Subject: Vertical Bridgman furnace for small crystals

We equip materials laboratories. Many of them ask for a floor-standing vertical Bridgman furnace with two heated zones, to grow small single crystals in argon or vacuum. We would take 40 a year.

The labs use quartz crucibles 42 mm in diameter and 38 mm high, with a 90° pointed floor. Later ones may be 55 mm by 70 mm, with the same point. The whole charge must melt before it freezes from the point upward. Runs hold 1,000 °C in argon for up to a week, with a few hours at 1,050 °C; vacuum runs stop at 900 °C. Each zone should hold ±0.5 °C. Growth speed must be settable from 0.05 to 25 mm/h, without jumps above 1 µm, over at least 180 mm, so that a finished crystal ends up clear of the heat.

The labs stock quartz tubes of 80 mm outside, 72 mm inside and 800 mm length, so please use those. They want to inspect the tube along its heated length without dismantling anything. One person loads the furnace, with both hands free for the quartz ware.

Their pumps connect by KF25 and should reach 5 × 10⁻⁵ mbar. Argon comes and goes by 6.35 mm tube, at up to 0.15 bar above atmosphere. The supply is 208 to 240 V, single phase, 20 A.

The working bay is 1,800 mm wide, 1,100 mm deep and 2,150 mm high, including screen and keyboard. The furnace may weigh 135 kg at most, must roll on a lab floor and must stand a 10° tilt. Outer surfaces within reach should stay below 80 °C.

You are a small-series machining and sheet-metal shop: no dies or moulds can be made for this product, and two fitters will build it.

**Design reasoning**

## What the growth run asks for

At 0.05 mm/h the front moves 14 nm each second. The drive must creep for days, yet cover 180 mm. The melt should not be shaken, and the vacuum must hold meanwhile.

Vacuum pulls each tube flange inward with π/4 × 80² × 0.101 = 510 N. Argon at 0.15 bar pushes it outward with only 75 N.

## What moves, and from which side it loads

| Choice | Taken | Rejected, and why |
|---|---|---|
| Relative motion | Heater climbs past a still crucible | Crucible on a sliding rod: its vacuum seal creeps at 14 nm/s, where it can stick and jump. Fixed heater with shifting temperatures: two zones cannot carry a front over 180 mm |
| Loading | From below | From above: the crucible's point lies 545 below the tube's top at 1,752, so a lifted cover reaches 2,297; the bay ends at 2,150 |
| Heater | Two halves, one a door | Closed ring: hides the tube along its heated length |
| Screw drive | 100:1 gearbox | Direct stepper: 5 mm / 200 = 25 µm a step |
| Frame | Slotted aluminium | 12 m of 60 × 60 × 3 steel tube weighs 65 kg against about 26 kg; the extra 39 kg breaks the 135 kg limit |

The tube stands in front of the cabinet's upper half, with the heater slide behind it and the loader below it. This puts weight forward, so the base rails reach 180 mm ahead of the front posts.

## The creeping heater

A stepper, the gearbox and a 16 × 5 ball screw give 5 / (100 × 200) = 0.25 µm a full step. At 0.05 mm/h that is one step every 18 s. Travel is 200 mm, with hard stops 4 mm beyond each end.

The geared motor could wreck the slide: 1.2 N m × 100 on a 5 mm lead is over 100 kN. A friction coupling set to 1.2 N m limits the thrust to 2π × 1,200 × 0.9 / 5 = 1,360 N. The moving heater, taken as 200 N, needs about 0.2 N m, so the coupling still holds it.

The heater hangs 223 mm ahead of its screw. Four guide blocks, 64 mm apart in height, share 200 × 223 = 45 N m, or about 350 N each with the door shut.

## Two zones round one tube

The chamber is 120 mm in bore and 200 mm long. A 16 mm fibre divider with an 86 mm bore parts the zones and clears the tube by 3 mm all round. At the heater's lowest, the crucible's point is level with the divider's top, so the whole charge lies in the upper zone.

Each zone has two elements of 15.8 ohms in series: 240² / 31.6 = 1.82 kW. At 208 V it still has 1.37 kW. The wire is 1.2 mm FeCrAl, 11.9 m an element, loaded to 2 W/cm². Its coils lie in pockets in the fibre muffles, and cement and ribs keep them from slumping.

Each zone has its own PID controller and a duplex probe, whose second junction feeds a separate limiter. Opening the heater's door cuts the heating.

An outer shell surrounds each lined casing. A fan cools the rear half. The door relies on rising air, with bright shields behind its front and handle side.

## Sealing quartz without squeezing it

Two silicone O-rings at each end slide on slack, then are wedged onto the glass by 45° cones and six screws. The tube rests on a PTFE seat and has 3 mm of play at the top, so the supports carry the vacuum's pull and the glass does not.

The closure cup carries an alumina stem and a quartz stage. The stage's 43.5 mm seat takes the 42 mm crucible. A 55 mm one stands by its cone on the seat's edge, with its point 5 mm higher.

## A loader that lets go

A second stepper drives a 16 × 10 screw over 515 mm. That brings a 70 mm crucible's rim down to 769, 102 mm below the ring clamp.

The cup floats on two cushions of 20 N/mm each. Compressed 6 mm, they push it up toward its seal with 240 N. A hinged ring clamp with 15° flanks then lifts it the last millimetre. The closure's O-ring is squeezed from 5.3 to 3.9 mm, or 26%. Springs hold the opened jaws out of the way, and a switch lets the loader run only when the clamp is slid back.

## Pieces for forty a year

Nothing here needs a die or mould of its own, provided that slot strips, bracket angle and alumina and foam tubes are bought as stock sections.

| Pieces | Material | Process and what it asks |
|---|---|---|
| Posts, rails, spines | 6063-T6 profile | Sawn, drilled, tapped; key holes on the slot lines |
| Front panels | 304, 1 mm | Laser, bend |
| Sides, roof, floor, rear door | 5052-H32, 1.2 mm | Laser, bend, powder coat |
| Slide beds, end blocks, carriages, fork, supports, clamp | 6061-T6 | Milled; related seats in one set-up |
| Heater shells, casings, shields, brackets | 304, 0.5 to 2 mm | Laser, bend, spot weld |
| Heater end covers | DC01, 1 mm | Laser, bend, weld, powder coat |
| Muffles, linings, plugs | Ceramic fibre board | Machined dry |
| Elements | FeCrAl | Coiled, welded to 3 mm cold ends |
| Flanges, necks, cup, gas parts | 304 | Mostly turned; TIG weld, electropolish |
| Stage, gas lance | Quartz | Flame worked, annealed |
| Stem, lead sleeves | Alumina | Extruded, fired |
| Cushions | Polyurethane foam | Cut from tube |

Guides, ball screws, motors, gearbox, valves, gauge, KF clamps, switchgear, screen, arms and castors are bought.

## Order of assembly

1. Load the slot nuts, then square the frame and fit castors and front panels.
2. Build both slides on the bench, one fitter to each, bolt them in and screw on their covers.
3. Fit the electrical plate, floor, roof and left panel.
4. Hang the rear heater half, line it, then hang the door.
5. Hang the cup, lower flange and clamp from the lower support. The support floats on its bolts until the cup is screwed to the loader, and is then tightened.
6. Slide in the tube from above; close both glands.
7. Add screen and keyboard, finish the wiring, fit the right panel and hang the rear door.

## Check against the brief

The model that follows still lacks the tube's guard and the loader's two hand buttons. Both hold up its release.

- **Crucibles, full melt:** both sizes fit; melting right down to the point is to be tested, since the point lies level with the divider's top. The larger one's rim is at 1,282; the upper coils' channels end at 1,291.
- **1,000 °C for a week, 1,050 °C for hours, ±0.5 °C:** to be tested.
- **Vacuum runs to 900 °C:** to be tested. Quartz under vacuum should stay below 1,000 °C.
- **Speed and steps:** 0.03 to 30 mm/h at 0.25 µm a step; met by design, smoothness to be tested.
- **180 mm travel:** met by design. The heater moves 200 mm, the first 180 mm at growth temperature. A 70 mm charge has passed the divider after 91 mm. After 180 mm the lower coils' channels start at 1,287, 5 mm above the larger crucible's rim: the crystal is clear of the coils, but mostly still in the lining's throat. How cool it gets there is to be tested. Beyond 180 mm the heater's throat has risen past the upper plug, so both zones must be ramped down first. A 48 mm plug would allow only 122 mm, so it is 106 mm long: 122 + (106 − 48) = 180 mm. The heat at the top seals is to be tested.
- **Stock tube:** met; the glands take 79 to 81 mm outside, and the 800 mm length has 3 mm of play.
- **Tube inspection:** met; the door opens 128° and bares the tube over the heater's full 408 mm.
- **One-person loading:** not met yet. The powered loader stands still while both hands place the quartz, but it must not run before its two hand buttons are in.
- **5 × 10⁻⁵ mbar:** to be tested. What the silicone seals and fibre plugs give off must first be worked out against the pump line's 14 mm bore.
- **KF25, 6.35 mm gas tube:** met. The pump port and the argon outlet ride on the loader, so their lines must flex or be taken off.
- **Argon at 0.15 bar:** met; the relief valve opens at 0.3 bar, where the glass carries 0.03 × 36 / 4 = 0.27 MPa of its some 50 MPa.
- **Supply:** met. Heating takes 15.2 A at 240 V, the controls about 1 A.
- **Bay:** met with the arms in working position: 1,550 wide and 1,912 high. The heater door sweeps to about 925 deep; the tube's guard must open within the bay's 1,100 too.
- **135 kg:** to be tested. 120 kg is specified, from a sum over the pieces, which leaves 135 − 120 = 15 kg for the tube's guard. Weigh the first one with it.
- **Rolling:** met, four castors for 250 kg each, with screw-down feet.
- **10° tilt:** to be tested, with the castors trailing inward. The wheels then stand only 580 − 73 − 2 × 42 = 423 mm apart front to back, so work out the centre of gravity before release.
- **80 °C surfaces:** missed at the tube, elsewhere to be tested. The door's casing may reach 380 °C at full temperature. Once the 408 mm heater has climbed (408 − 200) / 2 = 104 mm, glass from its chamber stands bare below it. A guard that opens for inspection must keep hands off the glass at every height; its weight counts in the tilt test. How it lets the climbing heater and its door pass has to be worked out.
- **No dies or moulds, two fitters:** met on tooling, with those stock sections; building time to be tested.

The loader's danger and the changing of tubes in the bay stay open too. The loader can push with 650 N, so a stop button sits beside it and a fixed cover lies before its screw. The cover spans 708 mm. As a flat 1.5 mm sheet it would give 29 mm under a push of 10 N and touch the screw, 27.5 mm behind it; with its edges folded 10 mm forward it gives 1.4 mm. The loader's apron stands on two ribs, 18 mm deep, to pass it. One need is missed: the loader must run only while both hands hold buttons; they are free for the quartz whenever it stands still. The buttons' places, their relay and their wiring have to be worked out. Drawing a tube straight up needs about 2.6 m. The bay is too low for that, and for drawing out the top flange with its long gas lance. There the upper seal ring must be unscrewed from its support, so that tube and top flange can leave forward together through the open heater; try this on the first furnace.

design.py (build123d, millimetres) builds the pieces and their assembly, and ends with product, the parts list, where each made piece names the folder of its shop programs. Its other words: bodies: what moves as one, the first standing still; joins: how the copies of a body hold; joints: a tree, each at 0 in the pose drawn; stops: copies that meet at the end of a range; loops: pins that close a linkage; couples: gears, screws, belts and cables; springs: their two ends; order: each copy with the way it comes from, and how far; show: about six seconds of the product at work; carries: the load of its use; yearly: how many are made in a year; spec: the ratings, loads, sizes and flows of such a product; drives: what moves each axis; tools: tool points with their payload; unit: two parts of one bought reducer or screw; harnesses: wires and cables with their ends, holds and runs, cut to length. Part 1 of 7:

FILE: design.py
"""Two-zone vertical Bridgman furnace, 1200 C: a split heater travels up a fixed quartz tube, which is loaded from below."""

from functools import cache
from math import cos, pi, radians, sin, tan

from build123d import *


# ---------------------------------------------------------------- Sizes. The tube stands on x = 0, y = 0.
UP, DOWN, RIGHT, LEFT, BACK, FRONT = (0, 0, 1), (0, 0, -1), (1, 0, 0), (-1, 0, 0), (0, 1, 0), (0, -1, 0)
SIDES = (-1, 1)
CUT = Mode.SUBTRACT

# Threads and screws
PITCH = {3: 0.5, 4: 0.7, 5: 0.8, 6: 1, 8: 1.25}
CLEAR = {3: 3.4, 4: 4.5, 5: 5.5, 6: 6.6, 8: 9}
CAP_HEAD = {3: 5.5, 4: 7, 5: 8.5, 6: 10, 8: 13}
BUTTON_HEAD = {3: 5.7, 4: 7.6, 5: 9.5, 6: 10.5, 8: 14}
HEX_HEAD = {8: (13, 5.3)}  # across flats, height
COUNTERBORE = {4: 8, 5: 10, 6: 11, 8: 14}
SINK = {m: m + 0.5 for m in COUNTERBORE}
CLINCH = {4: (5.4, 7.9), 5: (6.4, 8.7)}  # hole, body
CLINCH_HOLE, STANDOFF_HOLE, STUD_HOLE = CLINCH[4][0], 4.2, 4
NUT_H, LOCK_WASHER_T, RING_TERMINAL_T = 3.2, 0.5, 0.8  # M4
WASHER = {4: (9, 4.3, 0.8), 8: (16, 8.4, 1.6)}  # ISO 7089: outside, bore, thickness
G18, G14, G12 = (9.73, 0.907), (13.16, 1.337), (20.96, 1.814)  # ISO 228 pipe threads: diameter, pitch
M8 = (8, PITCH[8])
RELIEF = {G18: (8.3, 2), G12: (18.2, 3), M8: (6.2, 2.5)}  # behind a male thread: diameter, width
GASKET = {G18: (14, 10, 1), G14: (18, 13.5, 1.5), G12: (26, 21, 1.5)}  # DIN 7603 sealing washers: outside, bore, thickness
GASKET_T = {size: washer[2] for size, washer in GASKET.items()}
LEAD_IN, PILOT_PLAY, WELD_PLAY, DOWEL_GRIP = 0.5, 0.04, 0.1, 0.01

# Frame: 60 x 60 profile with two 8 mm slots a face
PROFILE, SLOT, SLOT_LIP, SLOT_DEPTH, CORE_D, KEY_D, END_TAP = 60, 15, 2, 9.25, 6.8, 6, 25
SLOT_MOUTH, STRIP_FACE = 8.2, 10.5
CORE_BOSS, SLOT_ROOM, SLOT_FLOOR, STRIP_LEG, STRIP_BARB = 11.4, (16.5, 5), 8, (1, 5), 0.4
HALF = PROFILE / 2
SLOTS = (-SLOT, SLOT)
SLOT_NUT = [(3.9, -0.8), (3.9, -SLOT_LIP), (7.8, -SLOT_LIP), (7.8, -4.8), (5, -7.8)]  # half of its section
NUT_LEAF, NUT_LEAF_W = [(4.2, -7.6), (5, -7.6), (8, 0.4 - SLOT_DEPTH), (8, -SLOT_DEPTH)], 5
CORES = [(a, b) for a in SLOTS for b in SLOTS]
SPAN, POST_L, BASE_Z, BASE_Y = 500, 1590, 94, -80
BASE_L = 580
INNER_X = SPAN / 2
POST_X, OUTER_X = INNER_X + HALF, INNER_X + PROFILE
DECK_Z = BASE_Z + PROFILE
TOP_Z = DECK_Z + POST_L
LOW_Z, MID_Z, HIGH_Z = BASE_Z + HALF, 945, TOP_Z - HALF  # middles of the rails
REAR_Y = BASE_Y + BASE_L
POST_Y, REAR_POST_Y = 130, REAR_Y - HALF
WALL_Y = 185  # front faces of the low and middle cross rails
CROSS_Y = WALL_Y + HALF
SIDE_Y = (POST_Y + HALF, REAR_POST_Y - HALF)
SIDE_L = SIDE_Y[1] - SIDE_Y[0]
SPINE, SPINE_X, SPINE_L = 30, 21, MID_Z - HALF - DECK_Z  # two uprights behind the loader
BRACKET_LEG, BRACKET_T, BRACKET_RIB, BRACKET_HOLES = 80, 8, 30, (40, 70)
BRACKET_HOLLOW = (5, 27)  # from and to, along each leg
CAP_T = 3
FOOT_PLATE, FOOT_T, FOOT_SCREW = 100, 12, 85
FOOT_HOLES = [p for s in SLOTS for p in ((HALF + s, FOOT_SCREW), (FOOT_SCREW, HALF + s))]
CASTOR_H, CASTOR_TOP, CASTOR_PITCH, CASTOR_TRAIL, WHEEL_D, WHEEL_W = BASE_Z - FOOT_T, 73, 58, 42, 50, 26
CASTOR_HOLES = [(a * CASTOR_PITCH / 2, b * CASTOR_PITCH / 2) for a in SIDES for b in SIDES]
CASTOR_TURNS = {(-1, -1): -72, (1, -1): 4, (-1, 1): 90, (1, 1): 90}  # the way each wheel trails

# Cabinet
PANEL_T, SKIN_T, PANEL_FLANGE, SKIN_FLANGE = 1, 1.2, 52, 15
PANEL_Y = WALL_Y - PANEL_T
PANEL_SCREW_Y = POST_Y + SLOT
LOWER_PANEL_Z, UPPER_PANEL_Z = (DECK_Z + 1, MID_Z - HALF - 1), (MID_Z + HALF + 1, TOP_Z - PROFILE)
LOWER_PANEL_SCREWS, UPPER_PANEL_SCREWS, PANEL_TOP_SCREW_X = (237, 531, 825), (1046, 1290, 1534), 130
OPENING_X, OPENING_TOP, CABLE_WAY_X = 91, 1578, 160
CABLE_WAY_Z = 1150
COVER_T, COVER_SCREWS, PANEL_EARTH = 1.5, [(-83, 1585), (83, 1585)], (142, 1585)
GROMMET_HOLE, SMALL_GROMMET_HOLE = 16, 10
LOOP_HOLE, MOTOR_HOLE, SWITCH_HOLE = (124, 760), (109, 868), (127, 301)
TIE_MOUNTS = [(90, 542), (90, 333), (127, 264)]
SKIN_Y = (SIDE_Y[0] + 1, SIDE_Y[1] - 1)
SKIN_SCREW_Y, SKIN_SCREW_Z = (200, 400), (LOW_Z + SLOT, MID_Z + SLOT, HIGH_Z - SLOT)
ROOF_HOLES = [(-148, 200), (20, 345)]
FAN_AT, FAN, FAN_T, FAN_PITCH = (-140, 375), 92, 25, 82.5
FAN_VENT, DOOR_VENT, COVER_VENT = (68, 5, 8, 9), (75, 5, 12, 8), (40, 4, 12, 8)  # rows of air slots: length, width, pitch, count
DOOR_VENT_X, DOOR_VENT_RISE = (-90, 0, 90), 122
FAN_HOLES = [(a * FAN_PITCH / 2, b * FAN_PITCH / 2) for a in SIDES for b in SIDES]
FLOOR_SCREW_Y, INLET_AT = (280, 400), (-120, 272)
CONTROLLERS_AT, START_AT, STOP_AT, ISOLATOR_AT = [(330, 1540), (390, 1540)], (330, 1440), (390, 1440), (390, 1330)  # left side, y and z
LOADER_STOP_AT = (200, 1070)  # a second stop button, on the right side just behind the front post
LIMITER_AT = (390, 1600)  # left side
SCREEN_GLAND_AT, BUTTON_STROKE = (195, 1062), 5
CONTROLLER_CUT, BUTTON_HOLE, GLAND_HOLE, SMALL_GLAND_HOLE, LOCK_HOLE = 45, 22.5, 16.5, 12.5, 19.5
REAR_DOOR_X, REAR_DOOR_H, REAR_DOOR_Z = (-INNER_X + 3, INNER_X - 4), POST_L - PROFILE - 6, (DECK_Z + TOP_Z - PROFILE) / 2
LOCK_X, LOCK_Z, LOCK_FLANGE = -INNER_X + 35, (-560, 560), 10
REAR_HINGE_Z = (LOCK_Z[0], 0, LOCK_Z[1])
STIFFENER_X, STIFFENER_L, STIFFENER_W, STIFFENER_H, STIFFENER_FOOT = LOCK_X + 48, REAR_DOOR_H - 12, 36, 16, 12
INTERLOCK_Z, INTERLOCK_MAGNET_X, SWITCH_T = 1390, -INNER_X + 21, 13

# Both slides, about the screw's axis: the bed lies toward +y
BED_W, BED_FLOOR, BED_BACK, RAIL_SEAT, RAIL_X = 150, 22, 30, 7, 55
RAIL, RAIL_PITCH, RAIL_END, RAIL_SINK = 15, 60, 15, 5.3  # size 15 profile rail
RAIL_RIB, EDGE_RIB = 16, 6
DATUM_H, DATUM_W = 1.5, 3  # the shoulders that align the left rail and its blocks
DOWEL, DOWEL_X = (4, 16), 47
BLOCK_W, BLOCK_L, BLOCK_H, BLOCK_PITCH, BLOCK_Z = 34, 60, 28, 26, 32
BLOCK_HOLES = [(a * BLOCK_PITCH / 2, b * BLOCK_PITCH / 2) for a in SIDES for b in SIDES]
BLOCKS = [(a * RAIL_X, b * BLOCK_Z) for a in SIDES for b in SIDES]
CARRIAGE_W, CARRIAGE_H, CARRIAGE_T = 168, 124, 10
CARRIAGE_BACK = RAIL_SEAT - BLOCK_H
CARRIAGE_FRONT = CARRIAGE_BACK - CARRIAGE_T
CARRIAGE_HOLES = [(a * 77, b * 50) for a in SIDES for b in SIDES]
APRON_HOLES = [(x, min(z, 20)) for x, z in CARRIAGE_HOLES]  # the upper pair lies under the fork
HOUSING_W, HOUSING_H = 68, 40
HOUSING_HOLES = [(a * 25, b * 12) for a in SIDES for b in SIDES]
SCREW_D, NUT_D, NUT_CIRCLE, NUT_FLANGE = 16, 28, 38, 10
BALL_D, BALL_CIRCLE = 3.2, 16.6
END_FRONT, FOOT_BLOCK_T, HEAD_BLOCK_T, END_SCREW_X = -35.5, 12, 22, (-60, -34, 34, 60)
FIXED_BEARING, FLOATING_BEARING, BEARING_W = (12, 17.1, 28), (10, 15.1, 26), 8  # 7001 pair and 6000: bore, inner ring, outside
CAP_SCREW_X, BEARING_CAP_T, LOCK_NUT_H, SCREW_END_D = 21.5, 4, 8, 10
CAP_SPIGOT, BEARING_CAP_W, FIXED_SHOULDER, FLOATING_SHOULDER, FLOATING_FLOOR = 2, 38, 23, 20, 2
FIXED_SEAT = 2 * BEARING_W + CAP_SPIGOT
GUARD_W, GUARD_SCREW_X, GUARD_END = 128, 47, 5
COUPLING_SLIT, COUPLING_GRIP, SHAFT_FLAT = 1, 4, 3.5
MOTOR, MOTOR_L, MOTOR_PITCH, MOTOR_PILOT, MOTOR_FLANGE, MOTOR_SHAFT = 57, 82, 47.14, 38.1, 5, (8, 21)  # NEMA 23
MOTOR_HOLES = [(a * MOTOR_PITCH / 2, b * MOTOR_PITCH / 2) for a in SIDES for b in SIDES]
SENSOR, SENSOR_Y, SENSOR_PITCH, FLAG_PITCH = 18, 25.5, 20, 16
VANE_Y, VANE_X, SENSOR_FACE = 9, (-8, 13), 11  # the vane covers a switch's whole face
FLAG_KNEE, FLAG_SHIFT = -16, 3  # the flag is set on its slots, by this much each way
VANE_H, OVERRUN = 26, 4  # a limit switch trips as the vane's edge crosses its middle, by the overrun short of the stop

# Heater slide
HEATER_Z, HEATER_TRAVEL = 1254, (-55, 145)
HEATER_STOPS = (HEATER_TRAVEL[0] - OVERRUN, HEATER_TRAVEL[1] + OVERRUN)
LIFT_SENSORS = (HEATER_Z + HEATER_TRAVEL[0], HEATER_Z + HEATER_TRAVEL[1] + VANE_H)
LIFT_Y = WALL_Y + PROFILE - BED_FLOOR
LIFT_BED_Z, LIFT_FOOT_Z, LIFT_HEAD_Z = (MID_Z - HALF, TOP_Z), 1023, 1562
LIFT_RAIL_Z, LIFT_RAIL_L, LIFT_BED_SCREW_X = 1073, 450, 55
LIFT_RAIL_Y = LIFT_Y + BED_BACK + HALF  # the cross rail behind the bed
STOP_X, STOP_W, STOP_H, STOP_PITCH, STOP_GRIP = 35, 18, 24, 12, 13
STOP_Z = [HEATER_Z + end + s * (HOUSING_H + STOP_H) / 2 for s, end in zip(SIDES, HEATER_STOPS)]
BED_WINDOW, BED_WINDOW_X, BED_WINDOW_Z = (56, 135, 15), -10, range(1135, LIFT_HEAD_Z, 160)  # through these the nut is greased from behind
MOTOR_PLATE_W, MOTOR_PLATE_T, MOTOR_PLATE_FRONT, MOTOR_PLATE_SCREW_X = 76, 12, -34, 24
GEARBOX, GEARBOX_L, GEARBOX_CIRCLE, GEARBOX_PILOT, GEARBOX_SHAFT = 60, 74, 52, 40, (14, 32)
LIFT_LEAD, LIFT_RATIO, LIFT_COUPLING = 5, 100, (32, 60)  # 0.25 um a full step
# The geared motor could wreck the slide, so its coupling is a friction clutch. Slipping, it still holds the heater, whose weight asks 0.2 N m.
SLIP_TORQUE, SCREW_EFFICIENCY, CLUTCH_D, CLUTCH_L = 1200, 0.9, 38, 24  # N mm; the friction pack between the hubs
LIFT_PEAK = round(2 * pi * SLIP_TORQUE * SCREW_EFFICIENCY / LIFT_LEAD, -1)
LIFT_SCREW_TOP = TOP_Z + MOTOR_PLATE_T - GEARBOX_SHAFT[1] - CLUTCH_L - 2
CHEEK_T, CHEEK_H, CHEEK_TIP, CHEEK_GRIP, CHEEK_HOLES = 16, 340, 18, 11, (-155, 0, 155)
CABLE_BRACKET_Z, CABLE_BRACKET_FOOT, CABLE_SLOT, CABLE_SLOTS = 1485, (56, 80), (18, 8), [(98, 51), (98, 79)]
CABLE_BRACKET_HOLES, TIE_HOLE, TIE_PITCH, TIE_DROP = [(66, 25), (66, 60)], 5, 14, 12
CABLE_ARM = (130, 145, 36, 105)  # its place across, reach, lower and upper edge

# Loader
LOADER_TRAVEL, LOADER_LEAD, LOADER_Z = 515, 10, 712
LOADER_SENSORS = (LOADER_Z - LOADER_TRAVEL + OVERRUN, LOADER_Z + VANE_H)  # the upper one trips once the cup lies on its seal and the cushions have given
LOADER_Y = PANEL_Y - BED_BACK
LOADER_FOOT_Z, LOADER_HEAD_Z, LOADER_RAIL_Z, LOADER_RAIL_L = 112, 820, 125, 690
LOADER_TOP_Z = LOADER_HEAD_Z + HEAD_BLOCK_T
LOADER_BED_SCREWS, SPARE_X, SPARE_HOLES, BED_SPOT = (208, 313, 418, 523), 26, (143, 175, 281), 3.5
LANTERN_H, LANTERN_BORE, LOADER_COUPLING = 45, MOTOR_PILOT + 0.1, (25, 28)
LANTERN_WINDOW_W, LANTERN_WINDOW_Z = 22, (9, 38)
LOADER_SCREW_TOP = LOADER_TOP_Z + LANTERN_H - MOTOR_SHAFT[1] - 2
BUFFER_H = LOADER_Z - CARRIAGE_H / 2 - LOADER_TRAVEL - LOADER_FOOT_Z - FOOT_BLOCK_T
BUFFER_W, BUFFER_BACK, BUFFER_R, APRON_T = 48, -14, 3, 10
APRON_RIB, GUARD_FOLD = (14, 18), 10  # the apron stands on two ribs, width and depth, between which the screw's guard passes
FORK_Y = LOADER_Y + CARRIAGE_FRONT - APRON_RIB[1] - APRON_T
FORK_W, FORK_T, FORK_TOP, FORK_TIP, FORK_GAP, FORK_SCREW_X = 164, 30, 771, -16, 88, (-64, -22, 22, 64)
FORK_WEB, FORK_R, FORK_BEVEL = 26, 30, 15
GUSSET_X, GUSSET_T, GUSSET, GUSSET_TIP, GUSSET_HOLES = 52, 20, 60, 10, (14, 36)
CUSHION_X, CUSHION_D, CUSHION_BORE, CUSHION_H = 64, 22, 8.5, 20
# The cup floats on two cushions of microcellular polyurethane, 20 N/mm each. In travel their 120 N draw the screws' heads into their seats under the fork.
# At the loader's top they lay the cup on its seal with 240 N. The ring clamp lifts it the last millimetre, which leaves the heads clear by the float.
CUSHION_FREE, CUP_FLOAT, GUIDE_HOLE, HEAD_SEAT = 25, 2, 8.05, 14

# Heater: each half is drawn behind its parting plane y = 0, hinge side at +x
HEATER_W, HEATER_D, HEATER_H, SHELL_H, SHELL_T, SHELL_RETURN, FACE_Y = 360, 145, 408, 366, 1, 22, 2
SHELL_X = HEATER_W / 2
LIP_H, COLLAR_D, COLLAR_START = 44, 95, 5
COVER_VENT_X, COVER_VENT_Y = 134, 72
LINING_W, LINING_H, FACE_X = 198, 310, 153
LINING_D, CASING_TAB, LINING_EASE = 110, 40, 2
ANCHOR_PITCH, ANCHOR_Y, ANCHOR_HOLE, ANCHOR_DEPTH, TIP_HOLE, TIP_DEPTH = 140, 82, 2.7, 26, 5, 12
CHAMBER_D, CHAMBER_H, DIVIDER_T, MUFFLE, THROAT_D = 120, 200, 16, 82, 86
DIVIDER_BORE = THROAT_D  # it screens one zone from the other's radiation
ZONE_CAP_T, LINING_BEVEL = 8, 1
MUFFLE_H = (CHAMBER_H - DIVIDER_T) / 2 - ZONE_CAP_T
COILS, CHANNEL_MOUTH, POCKET_MOUTH = 8, 8, 20
COIL_ANGLES = [180 * (k + 0.5) / COILS for k in range(COILS)]
COIL_R, COIL_D, COIL_TURNS, COIL_END, CHANNEL_D = 71, 14, 33, 3, 16  # the channels' lips are 4 thick
# The element slides into its muffle endwise, two coils to a pocket, and is bedded against the pockets' backs. A rib is then cemented in between each two coils.
CHANNEL_R = COIL_R - 0.3
POCKET_ANGLES = [(a + b) / 2 for a, b in zip(COIL_ANGLES[::2], COIL_ANGLES[1::2])]
POCKET_R, POCKET_HALF = CHANNEL_R * cos(radians(COIL_ANGLES[0])), CHANNEL_R * sin(radians(COIL_ANGLES[0]))
RIB_W, RIB_BACK = 15, POCKET_R + CHANNEL_D / 2
WIRE_D, TAIL_BEND = 1.2, 2.5  # 11.9 m of wire give an element 15.8 ohms when hot, and two in series a zone 1.8 kW at 240 V: 2 W/cm2
LEAD_OUT_D, LEAD_OUT_Y, LEAD_OUT_SOCKET = 3, 30, (1.3, 8)  # the cold ends make a sixth of the wire's heat
TERMINAL_W, TERMINAL_L, TERMINAL_H, INSERT_D, INSERT_SCREW_D, INSERT_SCREW_X = 22, 40, 18, 7, 4.5, (-6, 0)
TAIL_X, TAIL_Z, TAIL_END = COIL_R * cos(radians(COIL_ANGLES[0])) + COIL_D / 2, DIVIDER_T / 2 + COIL_END, LINING_D + 14
SLEEVE_D, SLEEVE_BORE, PROBE_D, ZONE_Z, PROBE_PITCH = 6, 3.4, 6, (DIVIDER_T + MUFFLE_H) / 2, 36
TAIL_HOLE = 13  # keeps 5 of creepage from an element's lead-out to the earthed casing
SLEEVE_HOLE, PROBE_HOLE, LINK_GROOVE = SLEEVE_D + 0.1, PROBE_D + 0.5, 4
# The zone probes point at the tube through the outermost rib on the left. They are drawn, and the cut-out is reset, through a hatch in the shell's side.
PROBE_ANGLE, PROBE_TIP_R, PROBE_SEAT_R, PROBE_HEAD_H, PROBE_FLANGE_T = POCKET_ANGLES[-1], CHAMBER_D // 2 - 12, 118, 16, 2
PROBE_BRACKET_H, PROBE_BRACKET_TIP, PROBE_BRACKET_FOOT, PROBE_PASSAGE = 48, 12, 20, 8
CASING_X = LINING_W / 2 + SHELL_T
HATCH_Y, HATCH_OPENING, HATCH, HATCH_PITCH = 80, (80, 156), (100, 192), (70, 176)  # across and upright
FITTING_Z = 128  # height of the hinges, latches and shell brackets from the middle
FACE_SCREW_X = (121, 130, 139, 148)
ANGLE_T, ANGLE_H, CLEAT_Y, CLEAT_IN, CLEAT_LEGS, CLEAT_W = 2, 50, (14, 131), 11, (44, 18), 16
LEAD_AT, LEAD_HOLE, LEAD_BORE, BUSH_SPIGOT, BUSH_RIM = (135, 62), 22, 19, 4, 1.5
GLANDS_AT, TIE_LUG, EARTH_LUG, SIGNAL_LUG = [(143, -20), (116, -28)], (90, -130), (95, 150), (-30, -90)
HINGE_RISE, HINGE_L, HINGE_HOLE, HINGE_PITCH, LEAF_T = 8, 60, 17, 36, 2
HINGE_X, DOOR_OPEN = SHELL_X + HINGE_RISE, 128
LATCH_HOLES, KEEPER_HOLE, KEEPER_PITCH, LATCH_T = (38, 56), 20, 12, 1.5
LEVER_PIVOT, BAIL_PIVOT = (27, 0, 6.5), (46, 0, 4.5)
HANDLE_W, HANDLE_T, HANDLE_EDGE, HANDLE_PITCH, HANDLE_OUT, HANDLE_BEND, HANDLE_Y = 14, 8, 3, 100, 36, 16, 22
MAGNET_T, DOOR_SWITCH, DOOR_SWITCH_AT = 6, (36, 26), (17, -HANDLE_PITCH / 2)  # switch and actuator face each other at 8
# At 1200 C about 600 W pass through the lining. A fan on the rear shell blows 25 m3 an hour round the rear casing, whose back stays near 160 C.
# The door's casing, in natural draught, reaches about 380 C: shields stand behind its shell's front and handle side, and the heater's leads are nickel-plated copper in mica and glass, for 450 C.
SHIELD_W, SHIELD_H, SHIELD_T, SHIELD_GAP, SHIELD_FOOT = 210, 260, 0.5, 8, 12
SIDE_SHIELD, SIDE_SHIELD_Y = (76, 196), 88  # on the handle's side: width and height, middle
CUT_OUT_Y, CUT_OUT_PITCH, FAN_LEAD_AT = 70, 26, (30, -135)

# Tube, seals and flanges
TUBE_D, TUBE_BORE, TUBE_L, TUBE_Z = 80, 72, 800, 952
SEAL_BORE, GLAND_D, SLEEVE_OD = TUBE_D + 1.8, 90.8, 94  # quick coupling for an 80 furnace tube
# The O-rings slide on slack. Six screws then wedge them onto the glass by 45 degree cones, to a squeeze of 20%; the gap takes up tubes of 79 to 81.
TAKE_UP = 3
TUBE_SEAL, SEAL_SLACK = (78.7, 5.3), 3  # bore and cord; how far the lower seal ring can back off
SEAL_LIP, SEAL_ROOM, SPACER_H, SEAT_T = 2, 7.2, 6, 2  # lip and room as measured along the glass
TUBE_PLAY = 3  # along the tube: for its cut length, the frame's stack, and the 1 that the supports give under vacuum
SEAL_STACK = SEAL_LIP + 2 * SEAL_ROOM + SPACER_H
RING_T, FLANGE_T, BOLT_CIRCLE = 12, 8, 112
LOWER_FLANGE_D, LOWER_JOINT_Z, LOWER_SLEEVE = 140, 952, 34
UPPER_FLANGE_D, UPPER_JOINT_Z, UPPER_SLEEVE = 128, 1751, 33
LOWER_FLANGE_Z, TOP_FLANGE_Z, NOSE_Z = LOWER_JOINT_Z - TAKE_UP, UPPER_JOINT_Z + TAKE_UP, LOWER_JOINT_Z + RING_T + SEAL_SLACK
PILLAR_D, PILLAR_BORE, PILLAR_HOLE = 8, 5.3, 8.5  # the lower flange hangs on four spacers that pass through its seal ring
LOWER_BOLTS, LOWER_FIXINGS = range(30, 360, 60), (0, 60, 120, 180)
UPPER_BOLTS, UPPER_FIXINGS = range(0, 360, 60), (40, 90, 140)
SUPPORT_W, SUPPORT_T, SUPPORT_GAP, LOWER_SUPPORT_X, UPPER_SUPPORT_X = 146, 12, 96, 50, 85
LOWER_NOSE_Y, UPPER_NOSE_Y, UPPER_FLARE_Y, UPPER_TAIL_W = -20, 22, (57, 154), 286
# The lower support floats on its bolts until the cup, clamped to the neck, is screwed to the loader. A spanner then reaches them under the heater slide's foot.
SUPPORT_SHIFT = 2  # each way
SUPPORT_CRANK, UPPER_CRANK = (70, 118), (UPPER_FLANGE_D / 2 + 2, POST_Y - HALF - 1)  # where each support's top and underside step
SUPPORT_TAIL_T, SUPPORT_TAIL_Y, SUPPORT_BELLY, SUPPORT_HEEL_Y = 20, HEATER_D + 5, 5, WALL_Y - SUPPORT_SHIFT - 1  # the lower support is deepest where the vacuum bends it most
NECK_D, NECK_BORE, LOWER_NECK_TOP = 83, 74, LOWER_FLANGE_Z - FLANGE_T + 1
KF16, KF25, CLOSURE = (30, 17.2), (40, 26.2), (114, 76.2)  # ISO 2861 clamp flanges: outside, recess
KF_RIM, KF_RECESS, KF_WEB, KF_SLOPE = 3, 2.5, 3.9, tan(radians(15))
# A centring ring's lips: height, and the length and width of their taper. The closure's gather a cup that comes up 1.8 off centre.
KF_LIPS, CLOSURE_LIPS, CLOSURE_RECESS = (2, 1, 0.3), (4.5, 2.5, 1.2), 5
RIM_LEAD_IN = (2, 0.8)  # on the backs of the closure's rims, width and depth: the clamp's lips get under a cup whose seal isn't squeezed yet
KF_SEALS, SEAL_STRETCH, SEAL_HOLLOW = {KF16: (18, 5), KF25: (28, 5), CLOSURE: (85, 5.3)}, 0.2, 0.5  # bore and cord
TOP_NECK_D, TOP_NECK_BORE, TOP_CLAMP_Z = 28, 24, 1885
TOP_NECK_Z = TOP_FLANGE_Z + FLANGE_T - 2
INLET_Z, INLET_ANGLE, INLET_R, STUB_D, STUB_BORE = 1834, 115, 55, 12, 5
LANCE_D, LANCE_BORE, LANCE_RIM, LANCE_COLLAR, LANCE_Z = 8, 5, 16, 2.5, 1345  # it ends well above a crucible 80 high
PLUG_D, PLUG_LEAD_IN, UPPER_PLUG_Z, LOWER_PLUG_Z = 68, 3.5, (1373, 1479), (966, 1106)  # the heater's throat passes the upper one after 180 of travel
PIN_D, PIN_L, PIN_HOLE, UPPER_PLUG_BORE = 2, 36, 2.1, LANCE_D + 0.2
PIN_Z = UPPER_PLUG_Z[0] - PIN_D / 2

# Ring clamp, in its own frame: hinges left and right, bolt in front
CLAMP_Z, CLAMP_T, CLAMP_TURN, CLAMP_BORE, CLAMP_ROOT = 885, 28, -10, 104, 118
CLAMP_HINGE_R, CLAMP_HINGE_ANGLE, CLAMP_EAR, CLAMP_TONGUE, CLAMP_HEEL, CLAMP_PIN = 74, 20, 16, 10, 10, 6
KNUCKLE, TONGUE_PLAY, HINGE_BORE, HANGER_SLOT, BOLT_SLOT = 9, 0.2, CLAMP_PIN + 0.05, 8.1, 8.4
JAW_OPEN, CLAMP_SLIDE, HANGER_Y, HANGER_L, HANGER_D, YOKE_W, YOKE_TAIL_W = 16, 9, (84, 100), 80, 12, 60, 22
LUG_X, LUG_Y, BOLT_PIVOT, BOLT_L, YOKE_BACK = (4, 44), -90, (12, -78), 76, 67
BOLT_SLOT_FLOOR = [(LUG_X[0], -68), (LUG_X[1], BOLT_PIVOT[1] + 4)]
YOKE_TAIL_Z = NOSE_Z - HANGER_L - CLAMP_Z
HANGER_BORE, HANGER_PLAY, CLAMP_RELIEF, JAW_LEAD_IN = 8.2, 0.15, CLOSURE[0] + 1.5, 4
# A spring in each of the yoke's shoulders throws its jaw open, and holds it on its stop with 12 N, so no jaw can stray into the cup's way.
JAW_SPRING_D, JAW_SPRING_WIRE, JAW_SPRING_COILS, JAW_SPRING_FREE, JAW_SPRING_L = 6, 0.8, 10, 24, 16
JAW_SPRING_ARM, JAW_SPRING_Z, JAW_SPRING_HOLE, EAR_FLAT = 11, 9.5, 6.2, (-15, 4)
CLAMP_SWITCH_X, CLAMP_SWITCH_Y = 14.5, YOKE_BACK + CLAMP_SLIDE + 2  # the loader runs only while this switch sees the yoke slid back
SWITCH_BRACKET_Y, SWITCH_BRACKET_FOOT, SWITCH_BRACKET_HOLES = (81, 105), 19, [(26, 87), (26, 99)]
CLAMP_NUT_D, CLAMP_NUT_L, CLAMP_NUT_TAP, KNOB_STUD = 14, 30, 22, 12

# Closure cup and what it carries
CUP_BASE_Z, CUP_BASE_T = FORK_TOP + CUSHION_H, 10
CUP_SPIGOT, BRANCH_HOLE, MANIFOLD_BORE, MANIFOLD_NECK, PORT_BORE, TEE_THREAD = 1.5, 18, 9, 16, 14, 12
CUP_Z = CUP_BASE_Z + CUP_BASE_T
BRANCH_Z, BRANCH_D, BRANCH_BORE, BRANCH_CLAMPS = 818, 20, 16, (96, 125)
TEE_X, TEE_END, TEE_D, BALL_VALVE_Y, BALL_VALVE_L, PORT_Y, PIPE_GRIP = 186, 212, 26, -43, 46, -84, 10
PORT_FLATS, PORT_FLATS_Z = 24, (3, 10)  # for a spanner
MANIFOLD, MANIFOLD_TURN, MANIFOLD_END, GAUGE_R, PORT_GRIP = 20, 10, 153, 141, 6
VENT_R = 112  # the vent valve swings clear of the cup as it is screwed on
MANIFOLD_ROOT, MANIFOLD_SHOULDER, MANIFOLD_FLOOR = NECK_BORE / 2 - 1, NECK_D / 2 + 8, GAUGE_R
GAUGE_D, GAUGE_DEPTH, GAUGE_Z = 63, 28, 895
VALVE_L, VALVE_LIFT, NIPPLE_HEX, CHECK_L, GAS_TUBE, GAS_STUB_L = 36, 1.5, 5, 32, 6.35, 22
GAS_BORE, GAS_HEX, GAS_HEX_TOP = 4.5, 14, 6
VALVE_SOCKET, VALVE_PLUG_H = (22, 0, 43), 26
NEEDLE_VALVE_L, NEEDLE_THREAD, NEEDLE_OPEN = 30, (6, 0.5), 1800  # before the inlet valve; it sets the gas to 0.2 l/min or less
RELIEF_VALVE_Y, RELIEF_VALVE_L = 56, 34  # behind the cup
SOCKET_D, SOCKET_BORE, SOCKET_SINK, SOCKET_VENT, SOCKET_VENT_Z, WASHER_D, WASHER_T = 25, 22.6, 2, 4, 15, 50, 1.5
STEM_D, STEM_BORE, STEM_TOP, LOWER_PLUG_BORE = 22, 12, 1146, 22.5
STAGE_Z = HEATER_Z + HEATER_TRAVEL[0] + DIVIDER_T / 2  # the crucible's point: a charge 80 high starts wholly in the upper zone
STAGE_SEAT, STAGE_WALL, CRUCIBLE = (43.5, 18), 2, (42, 36, 38)
STAGE_SOCKET, PROBE_GAP = (STEM_D + 0.5, 36), 6  # at 1200 C the probe outgrows stem and stage by 2.2
PROBE_PLUG = (-6, 32, 657)

# Operator station
ARM_ROOT, ARM_Z, ARM_PLATE_Z, ARM_PLATE_H, ARM_SCREW_Z = 48, 1082, 1016, 120, 48
ARM_TURN, ARM_RISE, ARM_LINK, ARM_EAR, ARM_PINS = 226.5, 65.5, 220, 30, (16, 58)
HEAD_RISE, FOREARM_L, SCREEN_RISE, TILT_OUT, VESA_OUT, VESA = 71, 175, 52, 24, 45, 75
VESA_HOLES = [(a * VESA / 2, b * VESA / 2) for a in SIDES for b in SIDES]
PC, SCREEN, GLASS_ROOM = (280, 45, 228), (214, 160), 1.2
PC_RIM, PC_SEAM = 9, 0.8
TRAY_ROOT, TRAY_ARM_Z, TRAY_LINK, TRAY_LINK_H, TRAY_ELBOW, TRAY_SCREW_Z = 42, 990, 200, 29, 37, 32
TRAY, TRAY_Z, TRAY_OUT, TRAY_CIRCLE = (620, 210, 3), 1113, 44, 60
KEYBOARD, KEYBOARD_AT, KEY_PITCH, MOUSE_AT = (292, 112), (-15, -15), 19, (199, -45)

# Electrics, on a plate behind the loader
PLATE_Y, PLATE_W, PLATE_T, PLATE_SCREW_X, PLATE_EDGE, PLATE_NOTCH = WALL_Y + PROFILE, 400, 2, 150, 11, 200
PLATE_FACE, PLATE_SCREW_Z = PLATE_Y + PLATE_T, (LOW_Z + SLOT, MID_Z - SLOT)
DIN_L, DIN_SCREW_X, MAINS_ROW, CONTROL_ROW, DRIVE_ROW, TERMINAL_ROW = 315, 150, 790, 600, 410, 245
DIN_ROWS = (MAINS_ROW, CONTROL_ROW, TERMINAL_ROW)
RELAY_W, SINK_BASE = 22.5, 14
RAIL_UNITS = {  # width, height, depth, nose, shoulder, terminals a side; row; places
    "Main breaker": ((36, 85, 74, 45, 48, 2), MAINS_ROW, [-120]),
    "Control breaker": ((18, 85, 74, 45, 48, 1), MAINS_ROW, [-80]),
    "Contactor": ((54, 80, 88, 45, 62, 4), MAINS_ROW, [-40]),
    "Zone breaker": ((18, 85, 74, 45, 48, 1), MAINS_ROW, [0, 20]),
    "Solid state relay": ((45, 90, 105, 58, 78, 1), MAINS_ROW, [60, 120]),
    "Power supply": ((40, 125, 117, 100, 108, 4), CONTROL_ROW, [-100]),
    "Logic controller": ((110, 90, 78, 60, 55, 18), CONTROL_ROW, [0]),
    "Drive relay": ((18, 78, 72, 32, 52, 4), CONTROL_ROW, [100]),
    "Mains terminal": ((25, 48, 47, 24, 36, 3), TERMINAL_ROW, [INLET_AT[0]]),
    "Earth bar": ((66, 48, 40, 24, 34, 7), TERMINAL_ROW, [-50]),
}
DUCT_W, DUCT_H, DUCT_T, DUCT_PITCH, DUCT_X, DUCT_ROWS = 40, 60, 1.2, 20, 180, (880, 700, 500, 320)
DUCT_Z = (DUCT_ROWS[0] + DUCT_ROWS[-1]) / 2
TRUNK_L, BRANCH_L, DUCT_SCREW_IN = DUCT_ROWS[0] - DUCT_ROWS[-1] + DUCT_W, 2 * DUCT_X - DUCT_W - 4, 48
DRIVER_X, DRIVER_PITCH, DRIVER_W, DRIVER_L, DRIVER_H = (120, 60), 112, 34, 100, 76
BOARD_X, BOARD, STANDOFF_H, HEADER_Y = -70, (150, 70, 1.6), 10, 24
BOARD_HOLES = [(a * (BOARD[0] / 2 - 5), b * (BOARD[1] / 2 - 5)) for a in SIDES for b in SIDES] + [(0, 0)]
HEADERS = {"J1": (50, 1), "J2": (-10, 1), "J3": (-50, 1), "J4": (30, 1), "J5": (50, -1), "J6": (30, -1), "J7": (10, -1), "J8": (-10, -1), "J9": (-30, -1), "J10": (-50, -1)}  # x and edge
HEADER_NETS = {
    "J1": "P24 GND",
    "J2": "P24_LOGIC GND INLET VENT LOADER_LOW LOADER_HIGH HEATER_LOW HEATER_HIGH PRESSURE GND PC_A PC_B",
    "J3": "P24_DRIVE GND GND GND",
    "J4": "P24_LOGIC GND P24_LOGIC P24_LOGIC",
    "J5": "P24_LOGIC GND PC_A PC_B",
    "J6": "P24_FIELD INLET_COIL",
    "J7": "P24_FIELD VENT_COIL P24_FIELD PRESSURE",
    "J8": "P24_FIELD LOADER_LOW P24_FIELD LOADER_HIGH",
    "J9": "P24_FIELD HEATER_LOW P24_FIELD HEATER_HIGH",
    "J10": "P24_FIELD GND",
}
PLATE_EARTH, SIDE_EARTH, FLOOR_EARTH = (20, 280), (330, 1220), (90, 385)
BOND_Y, BOND_Z, DOOR_EARTH = 330, 240, (200, 640)  # where the earth wires cross the floor and end on post, right panel and door


# ---------------------------------------------------------------- Features
def at(point, z=UP, x=None):
    """A place whose own z axis, and x axis if given, point the given ways."""
    return Plane(origin=point, x_dir=x, z_dir=z).location


def polar(r, angle):
    return r * cos(radians(angle)), r * sin(radians(angle))


def across(size, middle=0):
    return middle - size / 2, middle + size / 2


def spaced(pitch, count, middle=0):
    return [middle + pitch * (k - (count - 1) / 2) for k in range(count)]


def mirrored(points):
    """A whole outline from its right half."""
    return [*points, *[(-p[0], *p[1:]) for p in reversed(points)]]


def outline(points, plane=Plane.XY):
    """A closed sketch; a third number rounds that corner."""
    with BuildSketch(plane) as sketch:
        with BuildLine():
            Polyline(*[p[:2] for p in points], close=True)
        make_face()
        for u, v, radius in [p for p in points if len(p) == 3]:
            fillet(sketch.vertices().sort_by_distance((u, v, 0))[0], radius)
    return sketch.sketch


def prism(points, axis, span, mode=Mode.ADD):
    """Extrudes an outline along x (drawn in y, z), y (in x, z) or z (in x, y)."""
    low, high = sorted(span)
    plane, way = {"x": (Plane.YZ.offset(low), RIGHT), "y": (Plane.XZ.offset(-low), BACK), "z": (Plane.XY.offset(low), UP)}[axis]
    extrude(outline(points, plane), high - low, dir=way, mode=mode)


def block(xs, ys, zs, mode=Mode.ADD, r=0, axis="z"):
    """A box between limits, with the edges along one axis rounded."""
    us, vs, span = {"x": (ys, zs, xs), "y": (xs, zs, ys), "z": (xs, ys, zs)}[axis]
    corners = [(us[0], vs[0]), (us[1], vs[0]), (us[1], vs[1]), (us[0], vs[1])]
    prism([(*c, r) for c in corners] if r else corners, axis, span, mode)


def turned(points, mode=Mode.ADD):
    """Revolves an outline of radii and heights about z."""
    revolve(outline(points, Plane.XZ), Axis.Z, mode=mode)


def rods(d, length, starts=((0, 0, 0),), way=UP, mode=Mode.ADD):
    with Locations(*[at(p, way) for p in starts]):
        Cylinder(d / 2, length, align=(Align.CENTER, Align.CENTER, Align.MIN), mode=mode)


def holes(d, depth, mouths=((0, 0, 0),), way=UP):
    rods(d, depth, mouths, way, CUT)


def tapped(m, depth, mouths, way):
    """Blind threads, with the tap drill three pitches deeper."""
    holes(m, depth, mouths, way)
    holes(round(m - PITCH[m], 1), depth + 3 * PITCH[m], mouths, way)


def counterbored(m, depth, mouths, way, sink=None):
    holes(CLEAR[m], depth, mouths, way)
    holes(COUNTERBORE[m], sink or SINK[m], mouths, way)


def countersunk(m, depth, mouths, way):
    holes(CLEAR[m], depth, mouths, way)
    with Locations(*[at(p, way) for p in mouths]):
        Cone(1.12 * m, m / 2, 0.62 * m, align=(Align.CENTER, Align.CENTER, Align.MIN), mode=CUT)


def seat(d, depth, mouth, way):
    """A bore with a lead-in."""
    holes(d, depth, [mouth], way)
    with Locations(at(mouth, way)):
        Cone(d / 2 + LEAD_IN, d / 2, LEAD_IN, align=(Align.CENTER, Align.CENTER, Align.MIN), mode=CUT)


def male_end(size, shoulder, tip):
    """The outline of a male thread from its shoulder to its tip: relief, thread and chamfer."""
    r, root, way = size[0] / 2, RELIEF[size][0] / 2, 1 if tip > shoulder else -1
    start = shoulder + way * RELIEF[size][1]
    return [(root, shoulder), (root, start), (r, start), (r, tip - way * (r - root)), (root, tip)]


def weld_spigot(hole, tip, shoulder):
    """The outline of an end that enters a hole as far as its shoulder, above it."""
    r = (hole - WELD_PLAY) / 2
    return [(r - 0.3, tip), (r, tip + 0.3), (r, shoulder)]


def grease_nipple(root, way):
    rods(5, 2, [root], way)
    rods(2.6, 4, [root], way)
    rods(4, 2, [Vector(root) + Vector(way) * 4], way)


def hexagon(flats, span, axis="z", mode=Mode.ADD):
    prism([polar(flats / 2 / cos(radians(30)), a) for a in range(0, 360, 60)], axis, span, mode)


def slot_field(length, width, middles, plane, turn=0):
    """A sketch of round-ended slots."""
    with BuildSketch(plane) as sketch:
        with Locations(*middles):
            SlotOverall(length, width, rotation=turn)
    return sketch.sketch


def vents(size, middles, plane, t):
    """Cuts rows of air slots, too narrow for a finger."""
    length, width, pitch, count = size
    extrude(slot_field(length, width, [(u, v) for u, middle in middles for v in spaced(pitch, count, middle)], plane), t, mode=CUT)


def folded(points, t, axis, span):
    """Sheet folded square at an inside radius of one thickness. The points run along one face; the metal lies to their left."""
    path = [Vector(p) for p in points]
    ways = [(b - a).normalized() for a, b in zip(path, path[1:])]
    near, far = [], []
    for p, before, after in zip(path, [ways[0], *ways], [*ways, ways[-1]]):
        turn = round(before.cross(after).Z)
        along = before + after if turn else before
        near.append((p.X, p.Y) + ((2 * t if turn > 0 else t,) if turn else ()))
        far.append((p.X - along.Y * t, p.Y + along.X * t) + ((t if turn > 0 else 2 * t,) if turn else ()))
    prism(near + far[::-1], axis, span)


def bent_rod(d, points, radius):
    """A round rod along a path with rounded corners."""
    with BuildPart() as rod:
        with BuildLine() as path:
            FilletPolyline(*points, radius=radius)
        with BuildSketch(Plane(points[0], z_dir=Vector(points[1]) - Vector(points[0]))):
            Circle(d / 2)
        sweep(path=path.wire())
    return rod.part


def bent_bar(width, t, points, radius, edge):
    """A flat bar with rounded edges, bent the easy way at square corners."""
    first, second, third = (Vector(p) for p in points[:3])
    with BuildPart() as bar:
        with BuildLine() as path:
            FilletPolyline(*points, radius=radius)
        with BuildSketch(Plane(first, third - second, second - first)) as section:
            Rectangle(t, width)
            fillet(section.vertices(), edge)
        sweep(path=path.wire())
    return bar.part


@cache
def ring(outside, bore, length):
    with BuildPart() as piece:
        rods(outside, length)
        holes(bore, length)
    return piece.part


def clamp_face(size, tube, bore, z, way=1):
    """The outline of a clamp flange whose face lies at z, from the tube's outside round to its bore."""
    (outside, recess), (width, drop) = (d / 2 for d in size), RIM_LEAD_IN
    rim, mouth, floor = [(outside, KF_RIM)], [(recess, 0)], KF_RECESS
    if size == CLOSURE:
        rim, mouth, floor = [(outside - width, KF_RIM + width * KF_SLOPE), (outside, KF_RIM - drop)], [(recess + LEAD_IN, 0), (recess, LEAD_IN)], CLOSURE_RECESS
    points = [(tube / 2, KF_RIM + (outside - tube / 2) * KF_SLOPE), *rim, (outside, 0), *mouth, (recess, floor), (bore / 2, floor)]
    return [(r, z - way * depth) for r, depth in points]


def clamp_groove(size, bore, root):
    """The outline of the 15 degree groove that draws two clamp flanges together."""
    half = [(d / 2, KF_WEB / 2 + KF_RIM + (size[0] - d) / 2 * KF_SLOPE) for d in (bore - 2, root)]
    return half + [(r, -z) for r, z in reversed(half)]


# ---------------------------------------------------------------- Standard parts
def shank(m, length):
    tip = min(0.12 * m, 0.6)
    return [(0, -length), (m / 2 - tip, -length), (m / 2, tip - length)]


@cache
def make_cap_screw(m, length):
    r = CAP_HEAD[m] / 2
    with BuildPart() as piece:
        turned([*shank(m, length), (m / 2, 0), (r, 0), (r, 0.9 * m), (r - 0.085 * m, m), (0, m)])
        hexagon({3: 2.5, 4: 3, 5: 4, 6: 5, 8: 6}[m], (0.45 * m, m), mode=CUT)
    return piece.part


@cache
def make_button_screw(m, length):
    r, h = BUTTON_HEAD[m] / 2, 0.55 * m
    with BuildPart() as piece:
        turned([*shank(m, length), (m / 2, 0), (r, 0), (r, 0.15 * h), (0.9 * r, 0.4 * h), (0.46 * r, h), (0, h)])
        hexagon({3: 2, 4: 2.5, 5: 3, 6: 4, 8: 5}[m], (0.4 * h, h), mode=CUT)
    return piece.part


@cache
def make_hex_bolt(m, length):
    flats, height = HEX_HEAD[m]
    with BuildPart() as piece:
        turned([*shank(m, length), (m / 2, 0), (0.6 * flats, 0), (0.6 * flats, height - 0.06 * flats), (flats / 2, height), (0, height)])
        hexagon(flats, (-length, height), mode=Mode.INTERSECT)
    return piece.part


@cache
def make_countersunk_screw(m, length):
    with BuildPart() as piece:
        turned([*shank(m, length), (m / 2, -0.62 * m), (1.12 * m, 0), (0, 0)])
        hexagon({4: 2.5, 5: 3}[m], (-0.44 * m, 0), mode=CUT)
    return piece.part


@cache
def make_tapping_screw(d, length):
    with BuildPart() as piece:
        turned([(0, -length), (0.1 * d, -length), (d / 2, 0.8 * d - length), (d / 2, 0), (0.95 * d, 0), (0.95 * d, 0.48 * d), (0.65 * d, 0.83 * d), (0, 0.83 * d)])
        block(across(d), across(0.2 * d), (0.4 * d, d), CUT)
        block(across(0.2 * d), across(d), (0.4 * d, d), CUT)
    return piece.part


@cache
def make_shoulder_screw(length):
    """ISO 7379, 8 shoulder, M6 thread."""
    with BuildPart() as piece:
        turned([*shank(6, length + 9), (3, -length), (3.99, -length), (3.99, 0), (6.5, 0), (6.5, 5), (6, 5.5), (0, 5.5)])
        hexagon(4, (2.5, 5.5), mode=CUT)
    return piece.part


@cache
def make_nut(m, flats, height):
    with BuildPart() as piece:
        hexagon(flats, (0, height))
        edge = 0.08 * flats
        turned([(m / 2, 0), (flats / 2, 0), (0.6 * flats, edge), (0.6 * flats, height - edge), (flats / 2, height), (m / 2, height)], Mode.INTERSECT)
    return piece.part


@cache
def make_slot_nut(m):
    """Lies along x under the lips of an 8 mm slot; z = 0 is the profile's face. Its spring leaf presses on the slot's floor, so it stays where it is put."""
    with BuildPart() as piece:
        prism(mirrored(SLOT_NUT), "x", across(16))
        prism(NUT_LEAF, "y", across(NUT_LEAF_W))
        holes(m, SLOT_DEPTH, way=DOWN)
    return piece.part


@cache
def make_hammer_nut():
    """Drops into a slot along x, and is turned across it."""
    with BuildPart() as piece:
        turned([(2.5, -0.8), *SLOT_NUT, (2.5, SLOT_NUT[-1][1])])
        block(across(7.9), across(16), (-SLOT_DEPTH, 0), Mode.INTERSECT)
    return piece.part


@cache
def make_clinch_stud():
    with BuildPart() as piece:
        turned([(0, 0), (2, 0), (2, 11.5), (1.5, 12), (0, 12)])
    return piece.part


@cache
def make_set_screw():
    with BuildPart() as piece:
        turned([*shank(4, 16), (2, 0), (0, 0)])
        hexagon(2, (-2.5, 0), mode=CUT)
    return piece.part


@cache
def make_clinch_nut(m):
    neck, body = (d / 2 for d in CLINCH[m])
    with BuildPart() as piece:
        turned([(m / 2, -0.9), (neck, -0.9), (neck, 0), (body, 0), (body, 2), (m / 2, 2)])
    return piece.part


@cache
def make_earth_lock_washer():
    """Drawn flat; its teeth bite into the metal, and it bridges a profile's slot."""
    with BuildPart() as piece:
        prism([polar(5.5 if k % 3 else 4.5, 12 * k) for k in range(30)], "z", (0, LOCK_WASHER_T))
        holes(4.3, LOCK_WASHER_T)
    return piece.part


def make_standoff():
    return ring(STANDOFF_HOLE, 3, STANDOFF_H)


@cache
def make_dowel_pin(d, length):
    r, lead = d / 2, d / 10
    with BuildPart() as piece:
        turned([(0, 0), (r - lead, 0), (r, lead), (r, length - lead), (r - lead, length), (0, length)])
    return piece.part


@cache
def make_o_ring(bore, cord):
    with BuildPart() as piece:
        Torus((bore + cord) / 2, cord / 2)
    return piece.part


def make_inner_ring(bearing):
    return ring(bearing[1], bearing[0], BEARING_W)


def make_outer_ring(bearing):
    return ring(bearing[2], bearing[1] + 0.6, BEARING_W)


@cache
def cable_gland(m, flats, height, bore):
    neck, cap = 0.4 * flats, 0.56 * flats
    with BuildPart() as piece:
        rods(m, 8, way=DOWN)
        turned([(0, 0), (neck, 0), (neck, 5.5), (cap, 5.5), (cap, height - 6), (neck, height), (0, height)])
        hexagon(flats, (0, 3.5))
        holes(bore, height + 8, [(0, 0, -8)])
    return piece.part


def make_cable_gland():
    return cable_gland(16, 19, 25, 10)


def make_small_gland():
    return cable_gland(12, 15, 22, 6.5)

@cache
def make_grommet(hole, bore):
    """Sits in sheet that lies under z = 0."""
    r = hole / 2
    with BuildPart() as piece:
        turned([(bore / 2, -3.5), (r, -3.5), (r + 1, -SKIN_T), (r, -SKIN_T), (r, 0), (r + 1.5, 0), (r + 1.5, 2, 1), (bore / 2, 2, 1)])
    return piece.part


def hinge_leaf(knuckles):
    """A butt hinge's leaf about its pin; it lies on the plane x = -HINGE_RISE."""
    block((-HINGE_RISE, LEAF_T - HINGE_RISE), (FACE_Y, 28), across(HINGE_L))
    for low, high in knuckles:
        rods(12, high - low, [(0, 0, low)])
        block((-HINGE_RISE, 0), (FACE_Y, 5.5), (low, high))
    holes(CLEAR[5], LEAF_T, [(-HINGE_RISE, HINGE_HOLE, z) for z in across(HINGE_PITCH)], RIGHT)


@cache
def make_hinge_fixed_leaf():
    with BuildPart() as piece:
        hinge_leaf([(-HINGE_L / 2, -15), (15, HINGE_L / 2)])
        rods(6, HINGE_L, [(0, 0, -HINGE_L / 2)])
    return piece.part


@cache
def make_hinge_moving_leaf():
    with BuildPart() as piece:
        hinge_leaf([across(29.8)])
        holes(6.1, HINGE_L, [(0, 0, -HINGE_L / 2)])
    return piece.part


# ---------------------------------------------------------------- Frame
@cache
def profile_section(size):
    """Light slotted profile, 60 x 60 or 30 x 30."""
    face, lines = size / 2, SLOTS if size == PROFILE else (0,)
    slot = mirrored([(SLOT_MOUTH / 2, 0), (SLOT_MOUTH / 2, SLOT_LIP), (SLOT_ROOM[0] / 2, SLOT_LIP), (SLOT_ROOM[0] / 2, SLOT_ROOM[1]), (SLOT_FLOOR / 2, SLOT_DEPTH)])
    with BuildSketch() as section:
        RectangleRounded(size, size, 2)
        with PolarLocations(0, 4):
            for line in lines:
                Polygon(*[(line + u, face - depth) for u, depth in reversed(slot)], align=None, mode=CUT)
            if size == PROFILE:
                Polygon((0, -1), *mirrored([(SLOT, SLOT - 0.4), (5.25, 24.4), (5.25, 28.3)]), align=None, mode=CUT)
        with GridLocations(size - 6.8, size - 6.8, 2, 2):
            Rectangle(3.6, 3.6, mode=CUT)
        with Locations(*[(a, b) for a in lines for b in lines]):
            Circle(CORE_BOSS / 2)
            Circle(CORE_D / 2, mode=CUT)
    return section.sketch


def end_threads(z, way, cores=CORES):
    holes(8, END_TAP, [(*c, z) for c in cores], way)


def key_holes(middles, way):
    """Holes on the slot lines, through which a key reaches the end screws of a joining rail."""
    holes(KEY_D, PROFILE, [(-HALF, a, z + b) if way == RIGHT else (a, -HALF, z + b) for z in middles for a, b in CORES], way)


@cache
def make_post():
    with BuildPart() as piece:
        extrude(profile_section(PROFILE), POST_L)
        end_threads(0, UP)
        key_holes([HIGH_Z - DECK_Z], RIGHT)
        key_holes([MID_Z - DECK_Z, HIGH_Z - DECK_Z], BACK)
    return piece.part


@cache
def make_base_rail():
    with BuildPart() as piece:
        extrude(profile_section(PROFILE), BASE_L)
        key_holes([POST_Y - BASE_Y, BASE_L - HALF], BACK)
        key_holes([HALF, CROSS_Y - BASE_Y, BASE_L - HALF], RIGHT)
    return piece.part


@cache
def make_cross_rail():
    with BuildPart() as piece:
        extrude(profile_section(PROFILE), SPAN)
        end_threads(0, UP)
        end_threads(SPAN, DOWN)
    return piece.part


@cache
def make_spine_rail():
    with BuildPart() as piece:
        add(make_cross_rail())
        holes(KEY_D, PROFILE, [(-SLOT, -HALF, z) for z in across(2 * SPINE_X, INNER_X)], BACK)
    return piece.part


@cache
def make_side_rail():
    """Drilled for the middle and the top cross rail alike."""
    with BuildPart() as piece:
        extrude(profile_section(PROFILE), SIDE_L)
        end_threads(0, UP)
        end_threads(SIDE_L, DOWN)
        key_holes([CROSS_Y - SIDE_Y[0], LIFT_RAIL_Y - SIDE_Y[0]], RIGHT)
    return piece.part


@cache
def make_spine():
    with BuildPart() as piece:
        extrude(profile_section(SPINE), SPINE_L)
        end_threads(0, UP, [(0, 0)])
        end_threads(SPINE_L, DOWN, [(0, 0)])
    return piece.part


@cache
def slot_strip(length):
    """A cover strip along z that snaps into a slot under y = 0."""
    mouth, (t, depth) = SLOT_MOUTH / 2, STRIP_LEG
    leg = [(mouth, 0), (mouth, -SLOT_LIP), (mouth + STRIP_BARB, -SLOT_LIP), (mouth - 0.2, -depth), (mouth - t, -depth), (mouth - t, -0.2)]
    with BuildPart() as piece:
        prism(mirrored([(mouth + STRIP_BARB, t - 0.2), (STRIP_FACE / 2, 0), *leg]), "z", (0, length))
    return piece.part
